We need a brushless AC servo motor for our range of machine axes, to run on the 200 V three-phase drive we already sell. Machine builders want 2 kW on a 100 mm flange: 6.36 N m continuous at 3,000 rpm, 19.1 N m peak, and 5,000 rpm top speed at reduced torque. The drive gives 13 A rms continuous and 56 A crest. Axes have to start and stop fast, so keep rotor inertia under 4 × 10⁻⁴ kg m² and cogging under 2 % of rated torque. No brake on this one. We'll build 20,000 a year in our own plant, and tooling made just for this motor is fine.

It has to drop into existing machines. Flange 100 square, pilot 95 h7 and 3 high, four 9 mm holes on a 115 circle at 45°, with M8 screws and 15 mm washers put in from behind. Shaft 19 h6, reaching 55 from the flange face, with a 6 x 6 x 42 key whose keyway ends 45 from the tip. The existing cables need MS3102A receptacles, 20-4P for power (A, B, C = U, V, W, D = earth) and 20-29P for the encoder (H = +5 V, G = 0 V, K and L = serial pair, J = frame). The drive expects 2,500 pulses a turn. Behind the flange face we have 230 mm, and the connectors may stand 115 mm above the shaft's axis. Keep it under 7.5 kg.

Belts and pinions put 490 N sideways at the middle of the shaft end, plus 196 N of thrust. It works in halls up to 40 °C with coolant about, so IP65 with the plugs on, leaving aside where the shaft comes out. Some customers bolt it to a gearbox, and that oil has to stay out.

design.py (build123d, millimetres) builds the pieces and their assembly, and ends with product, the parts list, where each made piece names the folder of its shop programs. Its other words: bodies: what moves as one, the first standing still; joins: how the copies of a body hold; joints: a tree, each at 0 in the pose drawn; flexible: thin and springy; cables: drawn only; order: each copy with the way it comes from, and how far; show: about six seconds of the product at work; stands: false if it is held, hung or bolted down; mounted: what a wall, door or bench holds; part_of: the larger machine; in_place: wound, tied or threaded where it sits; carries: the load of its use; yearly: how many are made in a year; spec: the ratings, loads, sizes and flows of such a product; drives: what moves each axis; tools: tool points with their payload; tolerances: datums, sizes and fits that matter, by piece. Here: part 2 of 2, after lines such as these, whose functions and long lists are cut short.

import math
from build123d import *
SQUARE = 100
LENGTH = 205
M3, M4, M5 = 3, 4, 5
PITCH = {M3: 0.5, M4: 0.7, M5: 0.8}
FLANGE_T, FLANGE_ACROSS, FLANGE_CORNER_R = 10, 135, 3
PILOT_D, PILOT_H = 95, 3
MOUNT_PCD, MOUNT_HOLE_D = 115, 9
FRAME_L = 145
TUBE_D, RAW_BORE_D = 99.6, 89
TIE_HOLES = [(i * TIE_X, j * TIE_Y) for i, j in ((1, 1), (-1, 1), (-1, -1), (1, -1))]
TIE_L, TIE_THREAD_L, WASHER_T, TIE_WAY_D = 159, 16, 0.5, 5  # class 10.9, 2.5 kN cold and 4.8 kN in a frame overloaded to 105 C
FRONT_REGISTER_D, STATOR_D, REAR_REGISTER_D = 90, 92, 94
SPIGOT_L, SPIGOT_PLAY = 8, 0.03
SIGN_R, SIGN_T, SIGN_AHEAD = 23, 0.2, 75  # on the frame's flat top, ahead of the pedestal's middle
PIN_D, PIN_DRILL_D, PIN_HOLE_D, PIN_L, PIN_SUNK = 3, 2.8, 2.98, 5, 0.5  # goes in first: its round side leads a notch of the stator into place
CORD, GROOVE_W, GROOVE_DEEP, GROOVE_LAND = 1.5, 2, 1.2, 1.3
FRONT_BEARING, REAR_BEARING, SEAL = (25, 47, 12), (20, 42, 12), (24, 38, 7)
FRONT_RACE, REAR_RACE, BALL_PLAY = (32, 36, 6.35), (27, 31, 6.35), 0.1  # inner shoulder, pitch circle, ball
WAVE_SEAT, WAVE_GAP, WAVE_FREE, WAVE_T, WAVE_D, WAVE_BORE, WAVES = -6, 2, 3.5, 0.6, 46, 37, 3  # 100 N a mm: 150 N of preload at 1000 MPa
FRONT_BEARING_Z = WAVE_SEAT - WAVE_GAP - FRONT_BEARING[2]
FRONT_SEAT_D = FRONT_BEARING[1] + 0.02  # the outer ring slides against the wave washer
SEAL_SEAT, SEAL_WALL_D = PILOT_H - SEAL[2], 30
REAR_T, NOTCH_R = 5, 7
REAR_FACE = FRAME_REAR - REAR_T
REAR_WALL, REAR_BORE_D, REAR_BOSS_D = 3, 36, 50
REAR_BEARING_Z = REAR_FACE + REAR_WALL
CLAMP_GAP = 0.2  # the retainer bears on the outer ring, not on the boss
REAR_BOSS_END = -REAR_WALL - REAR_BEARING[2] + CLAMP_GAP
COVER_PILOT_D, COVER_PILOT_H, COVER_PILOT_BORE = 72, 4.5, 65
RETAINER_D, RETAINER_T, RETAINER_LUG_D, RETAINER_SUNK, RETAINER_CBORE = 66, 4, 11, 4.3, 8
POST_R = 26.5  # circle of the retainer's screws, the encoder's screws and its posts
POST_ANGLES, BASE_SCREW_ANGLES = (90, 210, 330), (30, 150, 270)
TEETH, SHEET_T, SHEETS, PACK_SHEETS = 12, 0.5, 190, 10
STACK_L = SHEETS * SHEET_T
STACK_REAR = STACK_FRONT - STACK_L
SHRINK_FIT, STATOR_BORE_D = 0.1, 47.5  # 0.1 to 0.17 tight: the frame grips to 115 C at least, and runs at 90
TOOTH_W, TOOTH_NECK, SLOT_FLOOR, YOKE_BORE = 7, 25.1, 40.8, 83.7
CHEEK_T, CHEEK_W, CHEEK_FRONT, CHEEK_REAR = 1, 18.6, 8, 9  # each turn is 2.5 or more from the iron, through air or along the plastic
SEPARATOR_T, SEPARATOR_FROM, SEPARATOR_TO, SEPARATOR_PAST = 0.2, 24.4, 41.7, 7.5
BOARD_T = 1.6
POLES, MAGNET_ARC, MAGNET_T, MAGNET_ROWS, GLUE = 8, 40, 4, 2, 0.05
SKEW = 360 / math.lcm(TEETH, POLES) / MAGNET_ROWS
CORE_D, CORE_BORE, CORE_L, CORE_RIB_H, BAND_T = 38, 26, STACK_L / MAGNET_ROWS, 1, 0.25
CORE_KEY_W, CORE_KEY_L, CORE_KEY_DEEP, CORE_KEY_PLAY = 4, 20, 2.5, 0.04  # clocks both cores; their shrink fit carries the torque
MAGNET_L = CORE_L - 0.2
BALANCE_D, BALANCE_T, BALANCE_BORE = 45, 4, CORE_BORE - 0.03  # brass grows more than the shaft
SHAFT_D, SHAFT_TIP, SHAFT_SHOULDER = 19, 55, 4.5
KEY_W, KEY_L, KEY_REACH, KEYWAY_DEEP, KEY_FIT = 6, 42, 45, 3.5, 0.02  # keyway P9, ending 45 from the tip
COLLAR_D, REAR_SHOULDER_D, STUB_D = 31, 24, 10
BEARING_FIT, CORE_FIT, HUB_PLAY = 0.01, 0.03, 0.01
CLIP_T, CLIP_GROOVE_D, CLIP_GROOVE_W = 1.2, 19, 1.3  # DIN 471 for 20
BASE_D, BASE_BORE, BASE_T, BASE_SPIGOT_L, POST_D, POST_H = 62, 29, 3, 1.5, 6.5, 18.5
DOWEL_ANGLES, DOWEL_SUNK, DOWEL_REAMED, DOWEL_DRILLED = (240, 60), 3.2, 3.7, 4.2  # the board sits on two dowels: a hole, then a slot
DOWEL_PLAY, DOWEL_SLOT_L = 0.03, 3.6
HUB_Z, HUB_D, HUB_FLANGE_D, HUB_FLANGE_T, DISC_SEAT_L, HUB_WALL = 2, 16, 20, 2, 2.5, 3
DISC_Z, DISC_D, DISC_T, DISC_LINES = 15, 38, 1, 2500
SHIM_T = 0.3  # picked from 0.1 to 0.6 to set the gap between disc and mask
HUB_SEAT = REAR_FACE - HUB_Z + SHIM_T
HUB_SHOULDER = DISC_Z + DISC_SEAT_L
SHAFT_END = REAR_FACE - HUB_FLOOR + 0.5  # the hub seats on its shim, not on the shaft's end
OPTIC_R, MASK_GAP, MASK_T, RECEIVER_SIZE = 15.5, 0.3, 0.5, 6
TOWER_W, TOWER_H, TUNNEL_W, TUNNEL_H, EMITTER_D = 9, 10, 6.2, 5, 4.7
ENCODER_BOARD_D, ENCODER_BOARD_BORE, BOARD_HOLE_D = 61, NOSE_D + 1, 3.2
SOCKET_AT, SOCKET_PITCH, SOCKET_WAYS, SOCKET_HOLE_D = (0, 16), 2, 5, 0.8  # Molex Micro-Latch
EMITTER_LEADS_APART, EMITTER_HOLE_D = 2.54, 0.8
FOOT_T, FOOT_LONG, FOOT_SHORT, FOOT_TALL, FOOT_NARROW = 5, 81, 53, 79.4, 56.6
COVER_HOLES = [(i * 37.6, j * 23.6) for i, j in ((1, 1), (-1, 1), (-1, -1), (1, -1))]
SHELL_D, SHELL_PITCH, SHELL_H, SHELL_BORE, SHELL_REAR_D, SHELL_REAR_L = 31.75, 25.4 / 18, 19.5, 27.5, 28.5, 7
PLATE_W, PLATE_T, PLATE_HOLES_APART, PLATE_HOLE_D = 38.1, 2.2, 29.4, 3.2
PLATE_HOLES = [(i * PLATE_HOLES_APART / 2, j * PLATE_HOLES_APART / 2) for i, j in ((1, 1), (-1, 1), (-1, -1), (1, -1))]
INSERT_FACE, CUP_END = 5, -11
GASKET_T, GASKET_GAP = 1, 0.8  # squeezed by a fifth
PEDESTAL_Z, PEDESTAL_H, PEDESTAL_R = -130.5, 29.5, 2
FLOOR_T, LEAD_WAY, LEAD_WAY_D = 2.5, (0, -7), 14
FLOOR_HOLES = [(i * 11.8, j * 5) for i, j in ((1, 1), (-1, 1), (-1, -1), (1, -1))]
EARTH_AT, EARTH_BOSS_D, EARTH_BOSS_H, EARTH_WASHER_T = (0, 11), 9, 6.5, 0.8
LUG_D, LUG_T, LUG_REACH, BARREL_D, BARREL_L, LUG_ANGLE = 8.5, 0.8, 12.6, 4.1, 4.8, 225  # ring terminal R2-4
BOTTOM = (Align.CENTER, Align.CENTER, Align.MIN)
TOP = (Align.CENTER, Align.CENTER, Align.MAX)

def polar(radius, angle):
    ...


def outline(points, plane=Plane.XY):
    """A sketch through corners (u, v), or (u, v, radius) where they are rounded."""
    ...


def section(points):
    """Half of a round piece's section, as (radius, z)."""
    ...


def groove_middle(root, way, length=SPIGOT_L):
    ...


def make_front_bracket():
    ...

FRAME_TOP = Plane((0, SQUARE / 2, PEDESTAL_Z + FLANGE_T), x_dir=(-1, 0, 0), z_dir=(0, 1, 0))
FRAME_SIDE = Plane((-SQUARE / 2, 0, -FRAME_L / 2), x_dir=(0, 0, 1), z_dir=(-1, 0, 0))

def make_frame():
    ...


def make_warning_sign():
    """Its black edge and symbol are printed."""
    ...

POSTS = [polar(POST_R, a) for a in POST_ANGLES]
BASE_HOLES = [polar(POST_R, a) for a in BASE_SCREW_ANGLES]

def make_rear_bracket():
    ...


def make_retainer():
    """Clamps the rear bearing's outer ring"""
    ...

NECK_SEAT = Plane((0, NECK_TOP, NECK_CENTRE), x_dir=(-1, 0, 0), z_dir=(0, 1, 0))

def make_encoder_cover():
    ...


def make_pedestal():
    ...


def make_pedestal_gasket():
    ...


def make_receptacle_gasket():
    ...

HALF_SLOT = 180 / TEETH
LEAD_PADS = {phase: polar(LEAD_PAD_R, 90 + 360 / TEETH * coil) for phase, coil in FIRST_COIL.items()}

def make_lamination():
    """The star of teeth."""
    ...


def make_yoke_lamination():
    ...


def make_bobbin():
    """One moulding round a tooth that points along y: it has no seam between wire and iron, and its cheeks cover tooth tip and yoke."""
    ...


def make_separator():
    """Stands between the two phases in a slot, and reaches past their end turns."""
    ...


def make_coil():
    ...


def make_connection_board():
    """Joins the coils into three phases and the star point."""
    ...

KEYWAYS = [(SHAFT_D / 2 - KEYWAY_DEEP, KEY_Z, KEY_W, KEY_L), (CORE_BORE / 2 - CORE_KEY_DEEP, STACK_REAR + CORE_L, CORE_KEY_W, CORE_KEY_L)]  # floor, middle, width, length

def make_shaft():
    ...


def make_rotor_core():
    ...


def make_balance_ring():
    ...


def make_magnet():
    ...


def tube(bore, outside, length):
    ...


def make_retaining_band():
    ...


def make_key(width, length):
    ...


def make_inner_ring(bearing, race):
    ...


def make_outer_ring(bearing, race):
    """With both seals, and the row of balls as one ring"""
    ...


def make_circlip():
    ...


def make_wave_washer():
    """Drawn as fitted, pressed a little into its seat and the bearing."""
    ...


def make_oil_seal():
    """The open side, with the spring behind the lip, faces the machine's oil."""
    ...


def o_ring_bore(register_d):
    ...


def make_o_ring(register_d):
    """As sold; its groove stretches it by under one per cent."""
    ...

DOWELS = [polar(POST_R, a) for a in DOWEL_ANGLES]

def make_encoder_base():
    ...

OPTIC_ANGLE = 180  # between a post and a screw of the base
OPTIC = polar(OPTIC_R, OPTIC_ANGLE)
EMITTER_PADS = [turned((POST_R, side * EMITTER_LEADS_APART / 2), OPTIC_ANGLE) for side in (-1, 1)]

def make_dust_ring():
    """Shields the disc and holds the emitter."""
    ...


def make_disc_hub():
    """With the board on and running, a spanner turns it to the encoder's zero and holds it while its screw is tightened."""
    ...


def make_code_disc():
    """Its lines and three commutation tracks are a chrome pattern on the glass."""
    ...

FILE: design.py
def make_emitter():
    with BuildPart() as emitter:
        revolve(section([(0, -0.5), (2.7, -0.5), (2.7, 0), (EMITTER_D / 2, 0), (EMITTER_D / 2, 4.5), (1.9, 4.5), (1.2, 5.2), (0, 5.4)]), Axis.Z)
        with Locations([(0, side * EMITTER_LEADS_APART / 2, -0.5) for side in (-1, 1)]):
            Cylinder(0.25, 1.5, align=TOP)
    return emitter.part


RECEIVER_Z = DISC_Z + DISC_T + MASK_GAP + MASK_T


def make_receiver():
    with BuildPart() as receiver:
        Box(RECEIVER_SIZE, RECEIVER_SIZE, POST_H - RECEIVER_Z, align=BOTTOM)
    return receiver.part


def make_mask():
    with BuildPart() as mask:
        Box(RECEIVER_SIZE - 1, RECEIVER_SIZE - 1, MASK_T, align=TOP)
    return mask.part


SOCKET_PINS = [((k - SOCKET_WAYS // 2) * SOCKET_PITCH, 0) for k in range(SOCKET_WAYS)]
SOCKET_L, SOCKET_W, SOCKET_H, SOCKET_WALL, PLUG_TOP, PLUG_FIT = 12, 3.65, 6, 0.5, 8, 0.03


def make_encoder_board():
    with BuildPart() as board:
        with BuildSketch():
            Circle(ENCODER_BOARD_D / 2)
            Circle(ENCODER_BOARD_BORE / 2, mode=Mode.SUBTRACT)
            with Locations(POSTS):
                Circle(BOARD_HOLE_D / 2, mode=Mode.SUBTRACT)
            with Locations(DOWELS[0]):
                Circle((PIN_D + DOWEL_PLAY) / 2, mode=Mode.SUBTRACT)
            with Locations(DOWELS[1]):
                SlotOverall(DOWEL_SLOT_L, PIN_D + DOWEL_PLAY, rotation=DOWEL_ANGLES[1], mode=Mode.SUBTRACT)
            with Locations([(SOCKET_AT[0] + x, SOCKET_AT[1]) for x, _ in SOCKET_PINS]):
                Circle(SOCKET_HOLE_D / 2, mode=Mode.SUBTRACT)
            with Locations(EMITTER_PADS):
                Circle(EMITTER_HOLE_D / 2, mode=Mode.SUBTRACT)
        extrude(amount=BOARD_T)
    return board.part


def make_harness_socket():
    with BuildPart() as socket:
        Box(SOCKET_L, SOCKET_W, SOCKET_H, align=BOTTOM)
        with Locations((0, 0, 1.5)):
            Box(SOCKET_L - 2 * SOCKET_WALL, SOCKET_W - 2 * SOCKET_WALL, SOCKET_H, align=BOTTOM, mode=Mode.SUBTRACT)
        with Locations((0, SOCKET_W / 2, 1.5)):  # keyway
            Box(5, 2, SOCKET_H, align=BOTTOM, mode=Mode.SUBTRACT)
        with Locations(SOCKET_PINS):
            Cylinder(0.3, BOARD_T + 1, align=TOP)
    return socket.part


def make_harness_plug():
    with BuildPart() as plug:
        with Locations((0, 0, 1.5)):
            Box(SOCKET_L - 2 * SOCKET_WALL + PLUG_FIT, SOCKET_W - 2 * SOCKET_WALL + PLUG_FIT, PLUG_TOP - 1.5, align=BOTTOM)
        with Locations((0, SOCKET_W / 2 - SOCKET_WALL, 1.5)):  # key
            Box(4.8, 2 * SOCKET_WALL, PLUG_TOP - 1.5, align=BOTTOM)
        with Locations((0, 0, SOCKET_H + 0.5)):
            Box(SOCKET_L, SOCKET_W, PLUG_TOP - SOCKET_H - 0.5, align=BOTTOM)
    return plug.part


# ---------------------------------------------------------------- receptacles, terminals and screws

POWER_PINS = {"A": (-4, -4), "B": (-4, 4), "C": (4, 4), "D": (4, -4)}  # insert 20-4: U, V, W, earth
SIGNAL_PINS = dict(zip("ABCDEFGHJKLMNPRST", [*(polar(9.5, 270 - 360 / 11 * (k - 8)) for k in range(11)), *(polar(4.8, 90 - 72 * k) for k in range(5)), (0, 0)]))  # insert 20-29
POWER_PIN_D, SIGNAL_PIN_D = 2.4, 1.6


def make_receptacle(pins, pin_d):
    """Shell and insert. The coupling thread shows as rings"""
    r, bore, top, deep = SHELL_D / 2, SHELL_BORE / 2, PLATE_T + SHELL_H, 0.75
    crests = [PLATE_T + 3.3 + k * SHELL_PITCH for k in range(11)]
    thread = [corner for z in crests[:-1] for corner in ((r, z + 0.12), (r - deep, z + SHELL_PITCH / 2), (r, z + SHELL_PITCH - 0.12))]
    with BuildPart() as shell:
        with BuildSketch():
            RectangleRounded(PLATE_W, PLATE_W, (PLATE_W - PLATE_HOLES_APART) / 2)
            with Locations(PLATE_HOLES):
                Circle(PLATE_HOLE_D / 2, mode=Mode.SUBTRACT)
        extrude(amount=PLATE_T)
        fillet(shell.faces().sort_by(Axis.Z)[-1].outer_wire().edges(), 0.4)
        revolve(section([
            (0, -SHELL_REAR_L), (SHELL_REAR_D / 2, -SHELL_REAR_L), (SHELL_REAR_D / 2, PLATE_T), (r + 0.3, PLATE_T), (r - 0.4, PLATE_T + 0.7), (r - 0.4, crests[0] - 0.5),
            *thread, (r, top - 0.9), (r - 0.9, top), (bore + 0.5, top), (bore, top - 0.5), (bore, INSERT_FACE), (0, INSERT_FACE)]), Axis.Z)
        with Locations((0, -bore, INSERT_FACE)):  # polarising key
            Box(2, 2.4, top - INSERT_FACE - 2, align=BOTTOM)
        with Locations(list(pins.values())):
            Hole(pin_d / 2)
    return shell.part


def make_contact(pin_d):
    """A pin with its solder cup"""
    r, tip = pin_d / 2, INSERT_FACE + 12
    with BuildPart() as contact:
        revolve(section([(0, CUP_END), (r + 0.4, CUP_END), (r + 0.4, -SHELL_REAR_L), (r, -SHELL_REAR_L), (r, tip, 0.8 * r), (0, tip)]), Axis.Z)
    return contact.part


def make_grommet():
    """Lines the leads' way through the pedestal's floor and the frame"""
    r, end = LEAD_WAY_D / 2, -FLOOR_T - GASKET_GAP - 4.5
    with BuildPart() as grommet:
        revolve(section([(r - 1.2, end, 0.4), (r - 0.3, end), (r + 0.1, end + 1), (r + 0.1, 0), (r + 1, 0), (r + 1, 1.2, 0.4), (r - 1.2, 1.2, 0.8)]), Axis.Z)
    return grommet.part


def make_earth_terminal():
    """Its barrel, crimped on the lead, points along x"""
    with BuildPart() as terminal:
        with BuildSketch():
            Circle(LUG_D / 2)
            Rectangle(LUG_REACH - 1, BARREL_D - 0.5, align=(Align.MIN, Align.CENTER))
            Circle(2.15, mode=Mode.SUBTRACT)
        extrude(amount=LUG_T)
        with BuildSketch(Plane.YZ.offset(LUG_REACH)):
            with Locations((0, BARREL_D / 2 - 0.1)):
                Circle(BARREL_D / 2)
        extrude(amount=-BARREL_L)
    return terminal.part


def shank(size, length):
    return [(0, -length), (size * 0.38, -length), (size / 2, -length + size * 0.12), (size / 2, 0)]


CAP_HEAD, HEX_AF, HEX_DEEP = [(3.5, 0), (3.5, M4 - 0.4), (3.1, M4), (0, M4)], 3, 2.2  # ISO 4762, M4


def make_cap_screw(length):
    with BuildPart() as screw:
        revolve(section([*shank(M4, length), *CAP_HEAD]), Axis.Z)
        with BuildSketch(Plane.XY.offset(M4)):
            RegularPolygon(HEX_AF / 2, 6, major_radius=False)
        extrude(amount=-HEX_DEEP, mode=Mode.SUBTRACT)
    return screw.part


def make_tie_bolt():
    """Longer than any standard screw of its size."""
    return make_cap_screw(TIE_L)


def make_pan_screw(length):
    """ISO 7045, M3, cross recess."""
    with BuildPart() as screw:
        revolve(section([*shank(M3, length), (2.8, 0), (2.8, 1), (1.7, 2.4, 1.5), (0, 2.4)]), Axis.Z)
        for plane in (Plane.XZ, Plane.YZ):
            extrude(outline([(-0.5, 0.9), (0.5, 0.9), (1.6, 2.5), (-1.6, 2.5)], plane), amount=0.35, both=True, mode=Mode.SUBTRACT)
    return screw.part


def make_pin():
    with BuildPart() as pin:
        Cylinder(PIN_D / 2, PIN_L, align=BOTTOM)
        chamfer(pin.edges().filter_by(GeomType.CIRCLE), 0.3)
    return pin.part


# ---------------------------------------------------------------- places

MOTOR = Location(Plane((0, 0, SQUARE / 2), x_dir=(-1, 0, 0), z_dir=(0, 1, 0)))
FRAME = MOTOR * Pos(0, 0, -FLANGE_T)
STACK = MOTOR * Pos(0, 0, STACK_REAR)
RING_BOARD = STACK * Pos(0, 0, -CHEEK_REAR - BOARD_T)
REAR = MOTOR * Pos(0, 0, REAR_FACE) * Rot(0, 180, 0)
DUST = REAR * Pos(0, 0, BASE_T)
EMITTER = DUST * Pos(*OPTIC, TUNNEL_H) * Rot(0, 0, OPTIC_ANGLE)
RECEIVER = REAR * Pos(*OPTIC, RECEIVER_Z) * Rot(0, 0, OPTIC_ANGLE)
ENCODER_BOARD = REAR * Pos(0, 0, POST_H)
SOCKET = ENCODER_BOARD * Pos(*SOCKET_AT, BOARD_T)
PEDESTAL = FRAME * FRAME_TOP.location * Pos(0, 0, GASKET_GAP)
EARTH = PEDESTAL * Pos(*EARTH_AT, EARTH_BOSS_H) * Rot(0, 0, LUG_ANGLE)
POWER = PEDESTAL * Pos(0, 0, PEDESTAL_H + GASKET_GAP)
SIGNAL = REAR * NECK_SEAT.location * Pos(0, 0, GASKET_GAP)
UNDER = Pos(0, 0, -(GASKET_GAP + GASKET_T) / 2)
TOOTH_TURNS = [Rot(0, 0, 360 / TEETH * k) for k in range(TEETH)]
SEPARATOR = Rot(0, 0, HALF_SLOT) * Location(Plane((-SEPARATOR_T / 2, (SEPARATOR_FROM + SEPARATOR_TO) / 2, STACK_L / 2), x_dir=(0, 1, 0), z_dir=(1, 0, 0)))
KEY, CORE_KEY = [MOTOR * Pos(0, floor, middle) * Rot(-90, 0, 0) for floor, middle, *_ in KEYWAYS]
CORES = [STACK * Pos(0, 0, CORE_L) * Rot(0, over, 0) for over in (0, 180)]
MAGNET_PLACES = [core * Rot(0, 0, SKEW / 2 + 360 / POLES * (k + 0.5)) for core in CORES for k in range(POLES)]

if __name__ == "__main__":
    lamination, yoke, bobbin, coil, separator = make_lamination(), make_yoke_lamination(), make_bobbin(), make_coil(), make_separator()
    core, magnet, pin, cover_washer = make_rotor_core(), make_magnet(), make_pin(), tube(3.2, 6, WASHER_T)
    balance_ring, gasket, pan_8, pan_10 = make_balance_ring(), make_receptacle_gasket(), make_pan_screw(8), make_pan_screw(10)
    tie_bolt, tie_washer, retainer_screw = make_tie_bolt(), tube(4.3, 8, WASHER_T), make_cap_screw(16)
    power_pin, signal_pin = make_contact(POWER_PIN_D), make_contact(SIGNAL_PIN_D)
    assembly = Compound(children=[
        FRAME * make_frame(),  # Frame-1
        MOTOR * make_front_bracket(),  # Front bracket-1
        REAR * make_rear_bracket(),  # Rear bracket-1
        REAR * make_encoder_cover(),  # Encoder cover-1
        PEDESTAL * make_pedestal(),  # Pedestal-1
        FRAME * FRAME_TOP.location * Pos(0, SIGN_AHEAD, 0) * make_warning_sign(),  # Warning sign-1
        *[STACK * Pos(0, 0, k * SHEET_T) * lamination for k in range(SHEETS)],  # Stator lamination
        *[STACK * Pos(0, 0, k * SHEET_T) * yoke for k in range(SHEETS)],  # Yoke lamination
        *[STACK * turn * bobbin for turn in TOOTH_TURNS],  # Coil bobbin
        *[STACK * turn * SEPARATOR * separator for turn in TOOTH_TURNS],  # Phase separator
        *[STACK * turn * coil for turn in TOOTH_TURNS],  # Stator coil
        RING_BOARD * make_connection_board(),  # Connection board-1
        FRAME * FRAME_SIDE.location * Pos(0, 0, -PIN_SUNK - PIN_L) * pin,  # Stator pin-1
        MOTOR * make_shaft(),  # Shaft-1
        KEY * make_key(KEY_W, KEY_L),  # Key-1
        CORE_KEY * make_key(CORE_KEY_W, CORE_KEY_L),  # Core key-1
        *[place * core for place in CORES],  # Rotor core
        *[STACK * Pos(0, 0, z) * balance_ring for z in (STACK_L, -BALANCE_T)],  # Balance ring
        *[place * Pos(0, 0, (CORE_L - MAGNET_L) / 2) * Rot(0, 0, -MAGNET_ARC / 2) * magnet for place in MAGNET_PLACES],  # Rotor magnet
        STACK * make_retaining_band(),  # Retaining band-1
        MOTOR * Pos(0, 0, FRONT_BEARING_Z) * make_inner_ring(FRONT_BEARING, FRONT_RACE),  # Front bearing inner ring-1
        MOTOR * Pos(0, 0, FRONT_BEARING_Z) * make_outer_ring(FRONT_BEARING, FRONT_RACE),  # Front bearing outer ring-1
        MOTOR * Pos(0, 0, REAR_BEARING_Z) * make_inner_ring(REAR_BEARING, REAR_RACE),  # Rear bearing inner ring-1
        MOTOR * Pos(0, 0, REAR_BEARING_Z) * make_outer_ring(REAR_BEARING, REAR_RACE),  # Rear bearing outer ring-1
        MOTOR * Pos(0, 0, REAR_BEARING_Z - CLIP_T) * make_circlip(),  # Circlip-1
        REAR * Pos(0, 0, REAR_BOSS_END - CLAMP_GAP - RETAINER_T) * make_retainer(),  # Bearing retainer-1
        *[REAR * Pos(x, y, -RETAINER_SUNK) * retainer_screw for x, y in POSTS],  # Retainer screw, thread lock
        MOTOR * Pos(0, 0, WAVE_SEAT - WAVE_GAP - 0.1) * make_wave_washer(),  # Wave washer-1
        MOTOR * Pos(0, 0, SEAL_SEAT) * make_oil_seal(),  # Oil seal-1
        MOTOR * Pos(0, 0, groove_middle(-FLANGE_T, -1)) * make_o_ring(FRONT_REGISTER_D),  # Front O-ring-1
        REAR * Pos(0, 0, groove_middle(-REAR_T, -1)) * make_o_ring(REAR_REGISTER_D),  # Rear O-ring-1
        REAR * Pos(0, 0, groove_middle(0, 1, COVER_PILOT_H)) * make_o_ring(COVER_PILOT_D),  # Cover O-ring-1
        *[REAR * Pos(x, y) * tie_washer for x, y in TIE_HOLES],  # Tie washer
        *[REAR * Pos(x, y, WASHER_T) * tie_bolt for x, y in TIE_HOLES],  # Tie bolt
        REAR * make_encoder_base(),  # Encoder base-1
        *[REAR * Pos(x, y, POST_H - DOWEL_SUNK) * pin for x, y in DOWELS],  # Board dowel
        *[REAR * Pos(x, y, BASE_T) * pan_8 for x, y in BASE_HOLES],  # Base screw, thread lock
        DUST * make_dust_ring(),  # Dust ring-1
        EMITTER * make_emitter(),  # Encoder emitter-1
        REAR * Pos(0, 0, HUB_Z - SHIM_T) * tube(STUB_D + 0.05, HUB_D, SHIM_T),  # Hub shim-1
        REAR * make_disc_hub(),  # Disc hub-1
        REAR * Pos(0, 0, DISC_Z) * make_code_disc(),  # Encoder disc-1
        REAR * Pos(0, 0, HUB_SHOULDER) * make_cap_screw(10),  # Hub screw, thread lock-1
        ENCODER_BOARD * make_encoder_board(),  # Encoder board-1
        RECEIVER * make_receiver(),  # Encoder receiver-1
        RECEIVER * make_mask(),  # Encoder mask-1
        SOCKET * make_harness_socket(),  # Harness socket-1
        SOCKET * make_harness_plug(),  # Harness plug-1
        *[ENCODER_BOARD * Pos(x, y, BOARD_T) * pan_8 for x, y in POSTS],  # Board screw, thread lock
        *[REAR * Pos(x, y, FOOT_T) * cover_washer for x, y in COVER_HOLES],  # Cover washer
        *[REAR * Pos(x, y, FOOT_T + WASHER_T) * pan_10 for x, y in COVER_HOLES],  # Cover screw, thread lock
        PEDESTAL * UNDER * make_pedestal_gasket(),  # Pedestal gasket-1
        *[PEDESTAL * Pos(x, y, FLOOR_T) * pan_8 for x, y in FLOOR_HOLES],  # Pedestal screw, thread lock
        PEDESTAL * Pos(*LEAD_WAY, FLOOR_T) * make_grommet(),  # Lead grommet-1
        EARTH * make_earth_terminal(),  # Earth terminal-1
        EARTH * Pos(0, 0, LUG_T) * tube(4.3, 8, EARTH_WASHER_T),  # Earth washer-1
        EARTH * Pos(0, 0, LUG_T + EARTH_WASHER_T) * make_cap_screw(8),  # Earth screw-1
        *[seat * UNDER * gasket for seat in (POWER, SIGNAL)],  # Receptacle gasket
        POWER * make_receptacle(POWER_PINS, POWER_PIN_D),  # Power receptacle-1
        *[POWER * Pos(*at) * power_pin for at in POWER_PINS.values()],  # Power contact
        SIGNAL * make_receptacle(SIGNAL_PINS, SIGNAL_PIN_D),  # Encoder receptacle-1
        *[SIGNAL * Pos(*at) * signal_pin for at in SIGNAL_PINS.values()],  # Encoder contact
        *[seat * Pos(x, y, PLATE_T) * pan_8 for seat in (POWER, SIGNAL) for x, y in PLATE_HOLES],  # Receptacle screw, thread lock
    ])


# ---------------------------------------------------------------- product

def copies(name, last, first=1):
    return [f"{name}-{k}" for k in range(first, last + 1)]


def point(place, *at):
    return [round(v, 2) for v in (place * Pos(*at)).position]


def heading(place, *way):
    return [round(v, 3) for v in (place * Pos(Vector(*way).normalized())).position - place.position]


def lead(d, colour, *stations):
    return {"d": d, "finish": f"{colour} plastic", "through": [["stator", point(place, *at), heading(place, *way)] for place, at, way in stations]}


def quarter_bend(place, radius):
    """The stations of a lead that leaves its place downward and bends toward x."""
    return [(place, (radius * (1 - c), 0, -radius * s), (s, 0, -c)) for c, s in (polar(1, a) for a in (0, 45, 90))]


def put(names, way=None, travel=20):
    names = [names] if isinstance(names, str) else names
    return {"put": names, "from": way, "travel": travel} if way else {"put": names}


def stacked(name, sheets):
    """The sheets are stacked on one mandrel and joined at once; they are listed in packs"""
    packs = {f"{name} pack {k // PACK_SHEETS + 1}": sheets[k:k + PACK_SHEETS] for k in range(0, SHEETS, PACK_SHEETS)}
    return [*[{"group": pack, "steps": [put(first), *[put(sheet, FORE, 2) for sheet in rest]]} for pack, (first, *rest) in packs.items()],
            {"group": name, "steps": [put(f"@{pack}", FORE if k else None, 2) for k, pack in enumerate(packs)]}]


def made(folder, material, finish):
    return {"folder": folder, "material": material, "finish": finish}


def bought(name, material, finish, grams):
    return {"bought": name, "material": material, "finish": finish, "grams": grams}


def fit(d, z, size, position=None, ra=1.6):
    """A diameter about a piece's own axis, with its band."""
    return {"at": [d / 2, 0, z], "size": size, "ra": ra, **({"position": position} if position else {})}


def groove_floor(register_d, root, way, length=SPIGOT_L):
    return fit(register_d - 2 * GROOVE_DEEP, groove_middle(root, way, length), "h9", 0.05)


def level(radius, z, place):
    return {"at": [radius, 0, z], "place": place}


def drawing(face, register, *features):
    """The seating face and the register are the datums."""
    return {"general": "ISO 2768-mK", "datums": [[face[0], 0, face[1]], register["at"]], "features": [register, *features]}


def screw(name, finish="blackened steel"):
    return {"bought": name, "finish": finish}


FORE, AFT, UP, SIDE = [0, 1, 0], [0, -1, 0], [0, 0, 1], [1, 0, 0]
PAINT = "#1f2120 paint"
LAMINATIONS, YOKE, MAGNETS = copies("Stator lamination", SHEETS), copies("Yoke lamination", SHEETS), copies("Rotor magnet", POLES * MAGNET_ROWS)
BOBBINS, COILS, SEPARATORS = copies("Coil bobbin", TEETH), copies("Stator coil", TEETH), copies("Phase separator", TEETH)
POWER_UNIT = "receptacle MS3102A20-4P, 4 contacts of 23 A, 500 V"
SIGNAL_UNIT = "receptacle MS3102A20-29P, 17 contacts"
HARNESS = dict(zip("GHJKL", ("black", "red", "green", "blue", "violet")))  # 0 V, +5 V, frame, serial pair
POWER_LEAD_D, SIGNAL_LEAD_D = 2.2, 1.1  # 2 mm2 and 0.14 mm2, thin-wall ETFE
# Each phase lead leaves its pad square, and bends toward the grommet outside the retainer's rim
LEAD_BEND_R, LEAD_TOWARD = 6.8, {"U": 150, "V": 90, "W": 30}
# In the pedestal each lead lies in a loop, whose 25 or more of slack let the receptacle be soldered above it. Place and heading
LOOPS = {
    "U": [((-3, -8.5, -4.5), (0.1, 0.3, 1)), ((0.5, -8, 4), (0.8, -0.2, 0.8)), ((14, -6, 17.5), (0.3, 0.9, 0.7)),
          ((8.5, 12.5, 20.5), (-0.9, 0.5, -0.4)), ((-12.5, 7, 10.5), (-0.1, -1, -0.1)), ((-8.5, -1.5, 11.5), (1, -0.7, 0.5))],
    "V": [((-2, -12, 6), (-0.7, -0.1, 0.8)), ((-8, -11.5, 9), (-0.9, 0.3, 0.1)), ((-14.5, -5, 7), (-0.2, 0.9, -0.3)),
          ((-12.5, 4, 7.5), (0.8, 0.9, 0.5)), ((-7, 6, 12), (1, -0.3, 0.9))],
    "W": [((2, -7, -6), (-0.4, 0, 1)), ((4.5, -12, 6), (0.9, -0.3, 0.7)), ((10, -11, 9), (0.9, 0.6, 0.3)),
          ((14.5, -4.5, 8.5), (0.1, 0.7, -0.2)), ((12.5, 2.5, 8.5), (-0.8, 0.9, 0.3)), ((6.5, 5, 12.5), (-1, -0.2, 1))],
    "earth": [((-11.5, -5.5, 7), (0.1, -1, -0.3)), ((-8.5, -12, 5.5), (1, -0.9, -0.1)), ((-3, -14.5, 6.5), (1, -0.1, 0.4)),
              ((3, -12, 9.5), (0.8, 1, 0.6)), ((4.5, -7.5, 12.5), (-0.1, 1, 0.7))]}
# The harness lies in a hairpin, whose 70 of slack let the cover come off before the plug is pulled: along y, above the plug, heading
HAIRPIN = [(-1.17, 2.83, (0, -1, 1)), (-4, 4, (0, -1, 0)), (-26, 4, (0, -1, 0)), (-28.83, 5.17, (0, -1, 1)),
           (-30, 8, (0, 0, 1)), (-28.83, 10.83, (0, 1, 1)), (-26, 12, (0, 1, 0)), (8, 12, (0, 1, 0))]

product = {
    "name": "Brushless AC servo motor, 2 kW, 100 mm flange",
    "yearly": 20000,
    "part_of": "machine axis with its servo drive",
    "stands": False,
    "mounted": ["Front bracket-1"],
    "pieces": {
        "Frame": made("frame", "aluminium 6063-T6", PAINT),
        "Front bracket": {**made("front_bracket", "aluminium A380", PAINT), "threads": [{"male": False, "d": M4, "pitch": PITCH[M4], "from": [x, y, -FLANGE_T], "to": [x, y, 0]} for x, y in TIE_HOLES]},
        "Rear bracket": made("rear_bracket", "aluminium A380", PAINT),
        "Encoder cover": made("encoder_cover", "aluminium A380", PAINT),
        "Pedestal": made("pedestal", "aluminium A380", PAINT),
        "Stator lamination": made("stator_lamination", "electrical steel M400-50A", "steel"),
        "Yoke lamination": made("yoke_lamination", "electrical steel M400-50A", "steel"),
        "Coil bobbin": made("coil_bobbin", "PPS-GF40", "#d8cfa8 plastic"),
        "Phase separator": made("phase_separator", "PET", "#f0e6c8 plastic"),  # polyester film faced with aramid paper, class F
        "Stator coil": {**made("stator_coil", "copper", "copper"), "flexible": True},  # enamelled wire: soft while it is wound, rigid once varnished
        "Connection board": made("connection_board", "FR4", "green plastic"),
        "Shaft": made("shaft", "steel C45", "steel"),
        "Rotor core": made("rotor_core", "sintered steel", "steel"),
        "Balance ring": made("balance_ring", "brass C360", "brass"),
        "Bearing retainer": made("bearing_retainer", "mild steel S235", "zinc steel"),
        "Encoder base": made("encoder_base", "aluminium A380", "aluminium"),
        "Dust ring": made("dust_ring", "PBT-GF30", "black plastic"),
        "Disc hub": made("disc_hub", "aluminium 6061-T6", "aluminium"),
        "Encoder board": made("encoder_board", "FR4", "green plastic"),
        "Tie bolt": {**made("tie_bolt", "bolt steel 23MnB4", "blackened steel"), "threads": [{"male": True, "d": M4, "pitch": PITCH[M4], "from": [0, 0, -TIE_L], "to": [0, 0, TIE_THREAD_L - TIE_L]}]},
        "Pedestal gasket": made("pedestal_gasket", "rubber NBR", "black rubber"),
        "Receptacle gasket": made("receptacle_gasket", "rubber NBR", "black rubber"),
        "Rotor magnet": bought("NdFeB arc magnet N48SH, nickel plated", "NdFeB", "nickel", 20.6),
        "Retaining band": bought("glass-fibre banding tape in epoxy, class F", "glass fibre", "#c9c08a plastic", 7),
        "Key": bought("parallel key 6 x 6 x 42, round ends, section to DIN 6885", "steel C45", "steel", 11.5),
        "Core key": bought(f"parallel key {CORE_KEY_W} x {CORE_KEY_W} x {CORE_KEY_L}, round ends, section to DIN 6885", "steel C45", "steel", 2.4),
        "Front bearing inner ring": {"bought": "BEARING 6005"},
        "Front bearing outer ring": {"bought": "BEARING 6005"},
        "Rear bearing inner ring": {"bought": "BEARING 6004"},
        "Rear bearing outer ring": {"bought": "BEARING 6004"},
        "Circlip": {**bought("circlip DIN 471 20 x 1.2", "spring steel", "blackened steel", 1.3), "flexible": True},
        "Wave washer": {**bought(f"wave spring washer {WAVE_D} x {WAVE_BORE} x {WAVE_T}, {WAVES} waves, {WAVE_FREE} free, 150 N at {WAVE_GAP}", "spring steel", "blackened steel", 2.8), "flexible": True},
        "Oil seal": bought("radial shaft seal 24 x 38 x 7, NBR", "rubber NBR", "black rubber", 8),
        "Front O-ring": {"bought": f"ORING {o_ring_bore(FRONT_REGISTER_D):g}x{CORD}", "material": "rubber NBR"},
        "Rear O-ring": {"bought": f"ORING {o_ring_bore(REAR_REGISTER_D):g}x{CORD}", "material": "rubber NBR"},
        "Cover O-ring": {"bought": f"ORING {o_ring_bore(COVER_PILOT_D):g}x{CORD}", "material": "rubber NBR"},
        "Stator pin": screw(f"ISO2338 {PIN_D}x{PIN_L}"),
        "Board dowel": screw(f"ISO2338 {PIN_D}x{PIN_L}"),
        "Cover washer": bought("small washer ISO 7092, 3.2 x 6 x 0.5, captive on its screw", "steel", "blackened steel", 0.08),
        "Tie washer": bought("small washer ISO 7092, 4.3 x 8 x 0.5", "steel", "blackened steel", 0.14),
        "Retainer screw, thread lock": screw("ISO4762 M4x16"),
        "Hub screw, thread lock": screw("ISO4762 M4x10", "zinc steel"),
        "Hub shim": bought(f"shim ring DIN 988 {STUB_D} x {HUB_D} x {SHIM_T}", "steel", "steel", 0.3),
        "Earth screw": screw("ISO4762 M4x8", "zinc steel"),
        "Base screw, thread lock": screw("ISO7045 M3x8", "zinc steel"),
        "Board screw, thread lock": screw("ISO7045 M3x8", "zinc steel"),
        "Pedestal screw, thread lock": screw("ISO7045 M3x8"),
        "Receptacle screw, thread lock": screw("ISO7045 M3x8"),
        "Cover screw, thread lock": screw("ISO7045 M3x10"),
        "Encoder disc": bought(f"glass encoder code disc, {DISC_LINES} lines, index and {POLES}-pole commutation tracks", "glass", "clear", 2.4),
        "Encoder mask": bought(f"glass encoder mask for {DISC_LINES} lines", "glass", "clear", 0.03),
        "Encoder emitter": bought("infrared LED 850 nm 50 mA, 125 C, TO-18 with lens", "steel", "nickel", 0.3),
        "Encoder receiver": bought("optical encoder receiver chip, 3.3 V, 125 C, outputs A B Z U V W", "epoxy", "black plastic", 0.15),
        "Harness socket": bought("header Molex Micro-Latch 53253-0570, 5 ways, 2 A, 105 C", "PA6", "white plastic", 0.3),
        "Harness plug": bought("plug Molex Micro-Latch 51065-0500, 5 ways, 2 A, 105 C", "PA6", "white plastic", 0.3),
        "Power receptacle": bought(POWER_UNIT, "aluminium", "#151716 paint", 36),
        "Power contact": bought(POWER_UNIT, "brass", "silver", 1.2),
        "Encoder receptacle": bought(SIGNAL_UNIT, "aluminium", "#151716 paint", 35),
        "Encoder contact": bought(SIGNAL_UNIT, "brass", "silver", 0.5),
        "Lead grommet": bought("rubber lead-through grommet for a 14 mm hole", "rubber NBR", "black rubber", 0.6),
        "Earth terminal": bought("ring terminal R2-4, M4, 2 mm2", "copper", "tin", 0.8),
        "Warning sign": bought("hot-surface sign ISO 7010 W017, 40 wide, self-adhesive polyester for 150 C", "PET", "#f2c100 plastic", 0.2),
        "Earth washer": bought("serrated lock washer DIN 6798 A 4.3", "spring steel", "zinc steel", 0.2),  # drawn flat, without its teeth
    },
    "bodies": {
        "stator": ["Frame-1"],
        "rotor": ["Shaft-1", "Key-1", "Core key-1", *copies("Rotor core", MAGNET_ROWS), *copies("Balance ring", 2), *MAGNETS, "Retaining band-1", "Front bearing inner ring-1", "Rear bearing inner ring-1",
                  "Circlip-1", "Hub shim-1", "Disc hub-1", "Encoder disc-1", "Hub screw, thread lock-1"],
    },
    "joins": [
        *[[a, b, "glue"] for a, b in zip(LAMINATIONS, LAMINATIONS[1:])],  # the strip's bonding varnish, baked under pressure on a mandrel
        *[[a, b, "weld"] for a, b in zip(YOKE, YOKE[1:])],  # six laser seams run the stack's length in its notches; listed sheet by sheet
        *[[star, yoke, "press"] for star, yoke in zip(LAMINATIONS, YOKE)],
        *[[sheet, "Frame-1", "press"] for sheet in YOKE],  # shrunk on at 160 C over a film of epoxy, which holds the stator in an overheated frame; not pressed
        *[[coil, "Connection board-1", "solder"] for coil in COILS],
        # The stator is dipped in class F varnish and baked: it bonds the turns to each other, and all of these
        *[[piece, bobbin, "glue"] for coil, separator, bobbin in zip(COILS, SEPARATORS, BOBBINS) for piece in (coil, separator, LAMINATIONS[SHEETS // 2], "Connection board-1")],
        ["Stator pin-1", "Frame-1", "press"],  # and sealed with retaining compound
        *[[piece, "Shaft-1", "press"] for piece in (*copies("Rotor core", MAGNET_ROWS), *copies("Balance ring", 2))],  # shrunk on hot, before the magnets, not pressed
        *[[piece, "Shaft-1", "press"] for piece in ("Front bearing inner ring-1", "Rear bearing inner ring-1", "Key-1", "Core key-1")],
        *[[magnet, f"Rotor core-{k // POLES + 1}", "glue"] for k, magnet in enumerate(MAGNETS)],
        *[["Retaining band-1", magnet, "glue"] for magnet in MAGNETS],
        ["Oil seal-1", "Front bracket-1", "press"],
        *[[dowel, "Encoder base-1", "press"] for dowel in copies("Board dowel", 2)],
        ["Dust ring-1", "Encoder base-1", "glue"],
        ["Encoder emitter-1", "Dust ring-1", "glue"],
        ["Encoder disc-1", "Disc hub-1", "glue"],  # elastic, as the hub grows more than the glass
        ["Encoder receiver-1", "Encoder board-1", "solder"],
        ["Encoder mask-1", "Encoder receiver-1", "glue"],
        ["Harness socket-1", "Encoder board-1", "solder"],
        ["Harness plug-1", "Harness socket-1", "press"],  # a friction lock that the hand pulls apart
        ["Lead grommet-1", "Pedestal-1", "press"],
        ["Warning sign-1", "Frame-1", "glue"],
    ],
    "joints": [{"name": "shaft", "type": "hinge", "on": "stator", "moves": "rotor", "at": point(MOTOR, 0, 0, 0), "axis": FORE}],
    "drives": [{"joint": "shaft", "by": [LAMINATIONS[3 * SHEETS // 4], MAGNETS[0]], "rated": 6.36, "peak": 19.1, "speed": 5000 * 6, "brake": False}],
    "tools": [{"on": "Shaft-1", "at": point(MOTOR, 0, 0, SHAFT_TIP / 2), "payload_kg": 50}],
    "carries": [{"on": ["Shaft-1"], "newtons": 490}],
    # Supply, from the servo drive in its own cabinet, which also holds the fuses and the stop circuit:
    #   motor: 3 x 200 V, 13 A rms rated, 56 A crest; power contacts A, B, C -> 2 mm2 leads -> connection board -> coils U, V, W in star
    #   earth: power contact D -> 2 mm2 lead -> ring terminal on the pedestal's own screw
    #   encoder: 5 V, 0.15 A; contacts H (+5 V), G (0 V), J (frame), K and L (RS-485) -> harness -> plug on the encoder board
    #   emitter: 16 mA from the encoder board by two wires
    "cables": [
        *[lead(POWER_LEAD_D, colour,
               *quarter_bend(RING_BOARD * Pos(*LEAD_PADS[phase]) * Rot(0, 0, LEAD_TOWARD[phase]), LEAD_BEND_R),
               *[(PEDESTAL, *station) for station in LOOPS[phase]],
               (POWER, (*POWER_PINS[pin], CUP_END), (0, 0, 1)))
          for phase, pin, colour in zip("UVW", "ABC", ("red", "white", "black"))],
        lead(POWER_LEAD_D, "green",
             (EARTH, (LUG_REACH, 0, BARREL_D / 2 - 0.1), (1, 0, 0)),
             *[(PEDESTAL, *station) for station in LOOPS["earth"]],
             (POWER, (*POWER_PINS["D"], CUP_END), (0, 0, 1))),
        *[lead(SIGNAL_LEAD_D, colour,
               (SOCKET, (*at, PLUG_TOP), (0, 0, 1)),
               *[(SOCKET, (at[0], y, PLUG_TOP + above), way) for y, above, way in HAIRPIN],
               (SIGNAL, (*SIGNAL_PINS[pin], CUP_END), (0, 0, 1)))
          for (pin, colour), at in zip(HARNESS.items(), SOCKET_PINS)],
        *[lead(0.7, colour,
               (EMITTER, (0, side * EMITTER_LEADS_APART / 2, -2), (1, 0, -1)),
               (EMITTER, (6.5, side * EMITTER_LEADS_APART / 2, -3.5), (1, 0, 0)),
               (ENCODER_BOARD, (*pad, 0), (0, 0, 1)))
          for side, pad, colour in zip((-1, 1), EMITTER_PADS, ("red", "black"))],
    ],
    "order": [
        *stacked("star", LAMINATIONS),
        *stacked("yoke", YOKE),
        *[{"group": f"coil {k}", "steps": [put(bobbin), {"put": [coil], "in_place": "wound"}]} for k, (bobbin, coil) in enumerate(zip(BOBBINS, COILS), 1)],  # on a spindle winder
        {"group": "wound star", "steps": [put("@star"), *[put(f"@coil {k}", heading(STACK * turn, 0, 1, 0), 20) for k, turn in enumerate(TOOTH_TURNS, 1)]]},
        {"group": "stator", "steps": [
            put("@yoke"),
            put("@wound star", AFT, STACK_L + 15),
            put(SEPARATORS, AFT, STACK_L + 25),
            put("Connection board-1", AFT, 10)]},  # with its three leads soldered on; then dipped, baked and tested at 1500 V
        {"group": "rear bracket", "steps": [put("Rear bracket-1"), put("Rear O-ring-1", FORE), put("Cover O-ring-1", AFT)]},
        {"group": "rotor", "steps": [
            put("Shaft-1"), put("Balance ring-1", AFT, 160), put("Core key-1", UP, 10),
            put("Rotor core-1", AFT, 160), put("Rotor core-2", AFT, 110), put("Balance ring-2", AFT, 60),
            *[put(magnet, heading(place, 1, 0, 0), 10) for magnet, place in zip(MAGNETS, MAGNET_PLACES)],  # not yet magnetised
            {"put": ["Retaining band-1"], "in_place": "wound"},  # then magnetised, and balanced to G2.5 by drilling the rings
            put(["Front bearing inner ring-1", "Front bearing outer ring-1"], FORE, 85),
            put("Bearing retainer-1", AFT, 45),
            put(["Rear bearing inner ring-1", "Rear bearing outer ring-1"], AFT, 40),
            put("Circlip-1", AFT, 25),
            put("@rear bracket", AFT, 40),
            put(copies("Retainer screw, thread lock", 3), AFT, 25)]},
        {"group": "front bracket", "steps": [put("Front bracket-1"), put("Front O-ring-1", AFT), put("Wave washer-1", AFT, 25)]},
        {"group": "dust ring", "steps": [put("Dust ring-1"), put("Encoder emitter-1", FORE, 15)]},
        {"group": "encoder base", "steps": [put("Encoder base-1"), put(copies("Board dowel", 2), AFT, 10)]},
        # The hub turns on an arbor under a microscope, and the disc is nudged until its lines run true within 0.005; then the glue is cured
        {"group": "code disc", "steps": [put("Disc hub-1"), put("Encoder disc-1", AFT, 15)]},
        # The board lies on a jig with the base's two dowels, where a camera sets the mask to them within 0.01
        {"group": "encoder board", "steps": [put("Encoder board-1"), put("Encoder receiver-1", FORE, 5), put("Harness socket-1", AFT, 10), put("Encoder mask-1", FORE, 5)]},
        {"group": "encoder cover", "steps": [
            put("Encoder cover-1"),
            put("Receptacle gasket-2", UP, 10),
            put(["Encoder receptacle-1", *copies("Encoder contact", len(SIGNAL_PINS))], UP, 20),  # with its harness
            put(copies("Receptacle screw, thread lock", 8, 5), UP, 30)]},
        put("Frame-1"),
        put("Stator pin-1", SIDE, 15),
        put("@stator", AFT, FRAME_L),  # into the hot frame, along the pin and up to the shoulder; its leads are then drawn out through the top
        put("Pedestal gasket-1", UP, 10),
        put("Pedestal-1", UP, 10),
        put(copies("Pedestal screw, thread lock", 4), UP, 40),

        put("Lead grommet-1", UP, 40),
        put("Earth terminal-1", UP, 30),  # crimped on its lead
        put("Earth washer-1", UP, 30),
        put("Earth screw-1", UP, 35),
        put("Receptacle gasket-1", UP, 10),
        put(["Power receptacle-1", *copies("Power contact", len(POWER_PINS))], UP, 20),  # the four leads are soldered to its cups above the pedestal, and coil up under it
        put(copies("Receptacle screw, thread lock", 4), UP, 30),
        put("@front bracket", FORE, 30),
        put("@rotor", AFT, 220),  # with both bearings, on a guide that holds it against the magnets' pull until they are seated
        put(copies("Tie washer", 4), AFT, 10),
        put(copies("Tie bolt", 4), AFT, TIE_L + 5),  # with thread lock
        put("Oil seal-1", FORE, 65),  # over a sleeve that covers the keyway
        put("@encoder base", AFT, 25),
        put(copies("Base screw, thread lock", 3), AFT, 30),
        put("@dust ring", AFT, 25),
        put("Hub shim-1", AFT, 25),  # picked beforehand from three gauged heights: posts over the shaft's shoulder, disc on its hub, mask on its board
        put("@code disc", AFT, 25),
        put("@encoder board", AFT, 15),
        put(copies("Board screw, thread lock", 3), AFT, 15),
        # Direct current from U to V and W draws the rotor to its zero, where the shaft is clamped. The hub is turned by its flats until the index shows,
        # and held while the screw is tightened; the encoder's controller stores what error is left
        put("Hub screw, thread lock-1", AFT, 25),
        put("Harness plug-1", AFT, 10),
        put("@encoder cover", AFT, 50),
        put(copies("Cover washer", 4), AFT, 55),
        put(copies("Cover screw, thread lock", 4), AFT, 55),
        put("Key-1", UP, 10),
        put("Warning sign-1", UP, 10),
    ],
    "tolerances": {
        "Frame": drawing((TUBE_D / 2 - 1, 0), fit(FRONT_REGISTER_D, -SPIGOT_L / 2, "H7"), fit(STATOR_D, -FRAME_L / 2, [-0.04, 0], 0.03),
                         fit(REAR_REGISTER_D, SPIGOT_L / 2 - FRAME_L, "H7", 0.04), level(TUBE_D / 2 - 1, -FRAME_L, 0.05)),
        "Front bracket": drawing((TUBE_D / 2 - 1, -FLANGE_T), fit(FRONT_REGISTER_D - SPIGOT_PLAY, -FLANGE_T - 2, [-0.005, 0.025]), fit(FRONT_SEAT_D, FRONT_BEARING_Z + 5, "JS7", 0.03),
                                 fit(PILOT_D, PILOT_H / 2, "h7", 0.04), fit(SEAL[1], 0, "H8", 0.05), level(SQUARE / 2 - 1, 0, 0.05), level(WAVE_BORE / 2 + 2, WAVE_SEAT, 0.05),
                                 groove_floor(FRONT_REGISTER_D, -FLANGE_T, -1)),
        "Rear bracket": drawing((TUBE_D / 2 - 1, -REAR_T), fit(REAR_REGISTER_D - SPIGOT_PLAY, -REAR_T - 2, [-0.005, 0.025]), fit(REAR_BEARING[1], REAR_BOSS_END + 5, "H7", 0.03),
                                fit(REAR_BORE_D, -REAR_WALL / 2, "H7", 0.03), level(REAR_BEARING[1] / 2 - 1, -REAR_WALL, 0.03), level(BASE_D / 2, 0, 0.03),
                                fit(COVER_PILOT_D - SPIGOT_PLAY, 0.6, "js7", 0.05), groove_floor(REAR_REGISTER_D, -REAR_T, -1), groove_floor(COVER_PILOT_D, 0, 1, COVER_PILOT_H)),
        "Encoder cover": drawing((COVER_PILOT_D / 2 + 2, 0), fit(COVER_PILOT_D, COVER_PILOT_H / 2, "H8")),
        "Encoder base": drawing((BASE_D / 2 - 2, 0), fit(REAR_BORE_D - SPIGOT_PLAY, -BASE_SPIGOT_L / 2, [0, 0.025]),
                                {"at": [*polar(POST_R + 2.5, POST_ANGLES[0]), POST_H], "place": 0.02},
                                *[{"at": [x, y, POST_H - DOWEL_SUNK / 2], "d": PIN_HOLE_D, "size": "H7", "position": 0.03} for x, y in DOWELS]),
        "Yoke lamination": drawing((SLOT_FLOOR + 2.5, 0), {"at": [*polar((STATOR_D + SHRINK_FIT) / 2, HALF_SLOT), SHEET_T / 2], "size": [0, 0.03]}),  # from a ground carbide die
        "Stator lamination": drawing((TOOTH_NECK, 0), {"at": [STATOR_BORE_D / 2, 0, SHEET_T / 2], "size": [0, 0.08]}),
        "Shaft": drawing((REAR_SHOULDER_D / 2 - 1, REAR_BEARING_Z + REAR_BEARING[2]), fit(REAR_BEARING[0] + BEARING_FIT, REAR_BEARING_Z + 5, "h5", ra=0.4),
                         fit(FRONT_BEARING[0] + BEARING_FIT, FRONT_BEARING_Z + 5, "h5", 0.02, 0.4), fit(SHAFT_D, SHAFT_TIP / 2, "h6", 0.03, 0.8), fit(SEAL[0], 0, "h8", 0.03, 0.4),
                         fit(CORE_BORE + CORE_FIT, STACK_REAR, "js5", 0.02, 0.8), fit(STUB_D - HUB_PLAY, SHAFT_END + 5, "js5", 0.015, 0.4), level(STUB_D / 2 + 2, HUB_SEAT, 0.03)),
        "Rotor core": drawing((CORE_D / 2 - 2, CORE_L), fit(CORE_BORE, CORE_L / 2, "JS7"), {"at": [*polar(CORE_D / 2, 180 / POLES), CORE_L / 2], "size": "h10", "position": 0.05}),
        "Balance ring": drawing((BALANCE_D / 2 - 2, BALANCE_T), fit(BALANCE_BORE, BALANCE_T / 2, "JS7")),
        "Disc hub": drawing((HUB_D / 2 - 1, HUB_Z), fit(STUB_D, DISC_Z / 2, "H6", ra=0.8), fit(HUB_D, DISC_Z + DISC_T, "h7", 0.02), level(HUB_FLANGE_D / 2 - 1, DISC_Z, 0.03)),
    },
    "show": [
        {"move": {"shaft": 90}, "seconds": 0.7}, {"move": {"shaft": 180}, "seconds": 0.7}, {"move": {"shaft": -180}, "seconds": 1.3},
        {"move": {"shaft": 1440}, "seconds": 3.3, "steady": True}],
    "spec": {
        "size": [SQUARE, LENGTH + SHAFT_TIP, SQUARE / 2 + 103], "grams": 6500, "volts": 200, "watts": 2000, "rpm": 3000,
        "ip": 65,  # with both plugs on, and not counting the shaft's way out
        "mates": [["Front bracket-1", f"PCD {MOUNT_PCD}"]],
        "loads": [{"on": "Shaft-1", "newtons": 490, "way": [0, 0, -1], "at": point(MOTOR, 0, 0, SHAFT_TIP / 2)},
                  {"on": "Shaft-1", "newtons": 196, "way": AFT, "at": point(MOTOR, 0, 0, SHAFT_TIP)},
                  {"joint": "shaft", "newton_metres": 19.1}],
    },
}
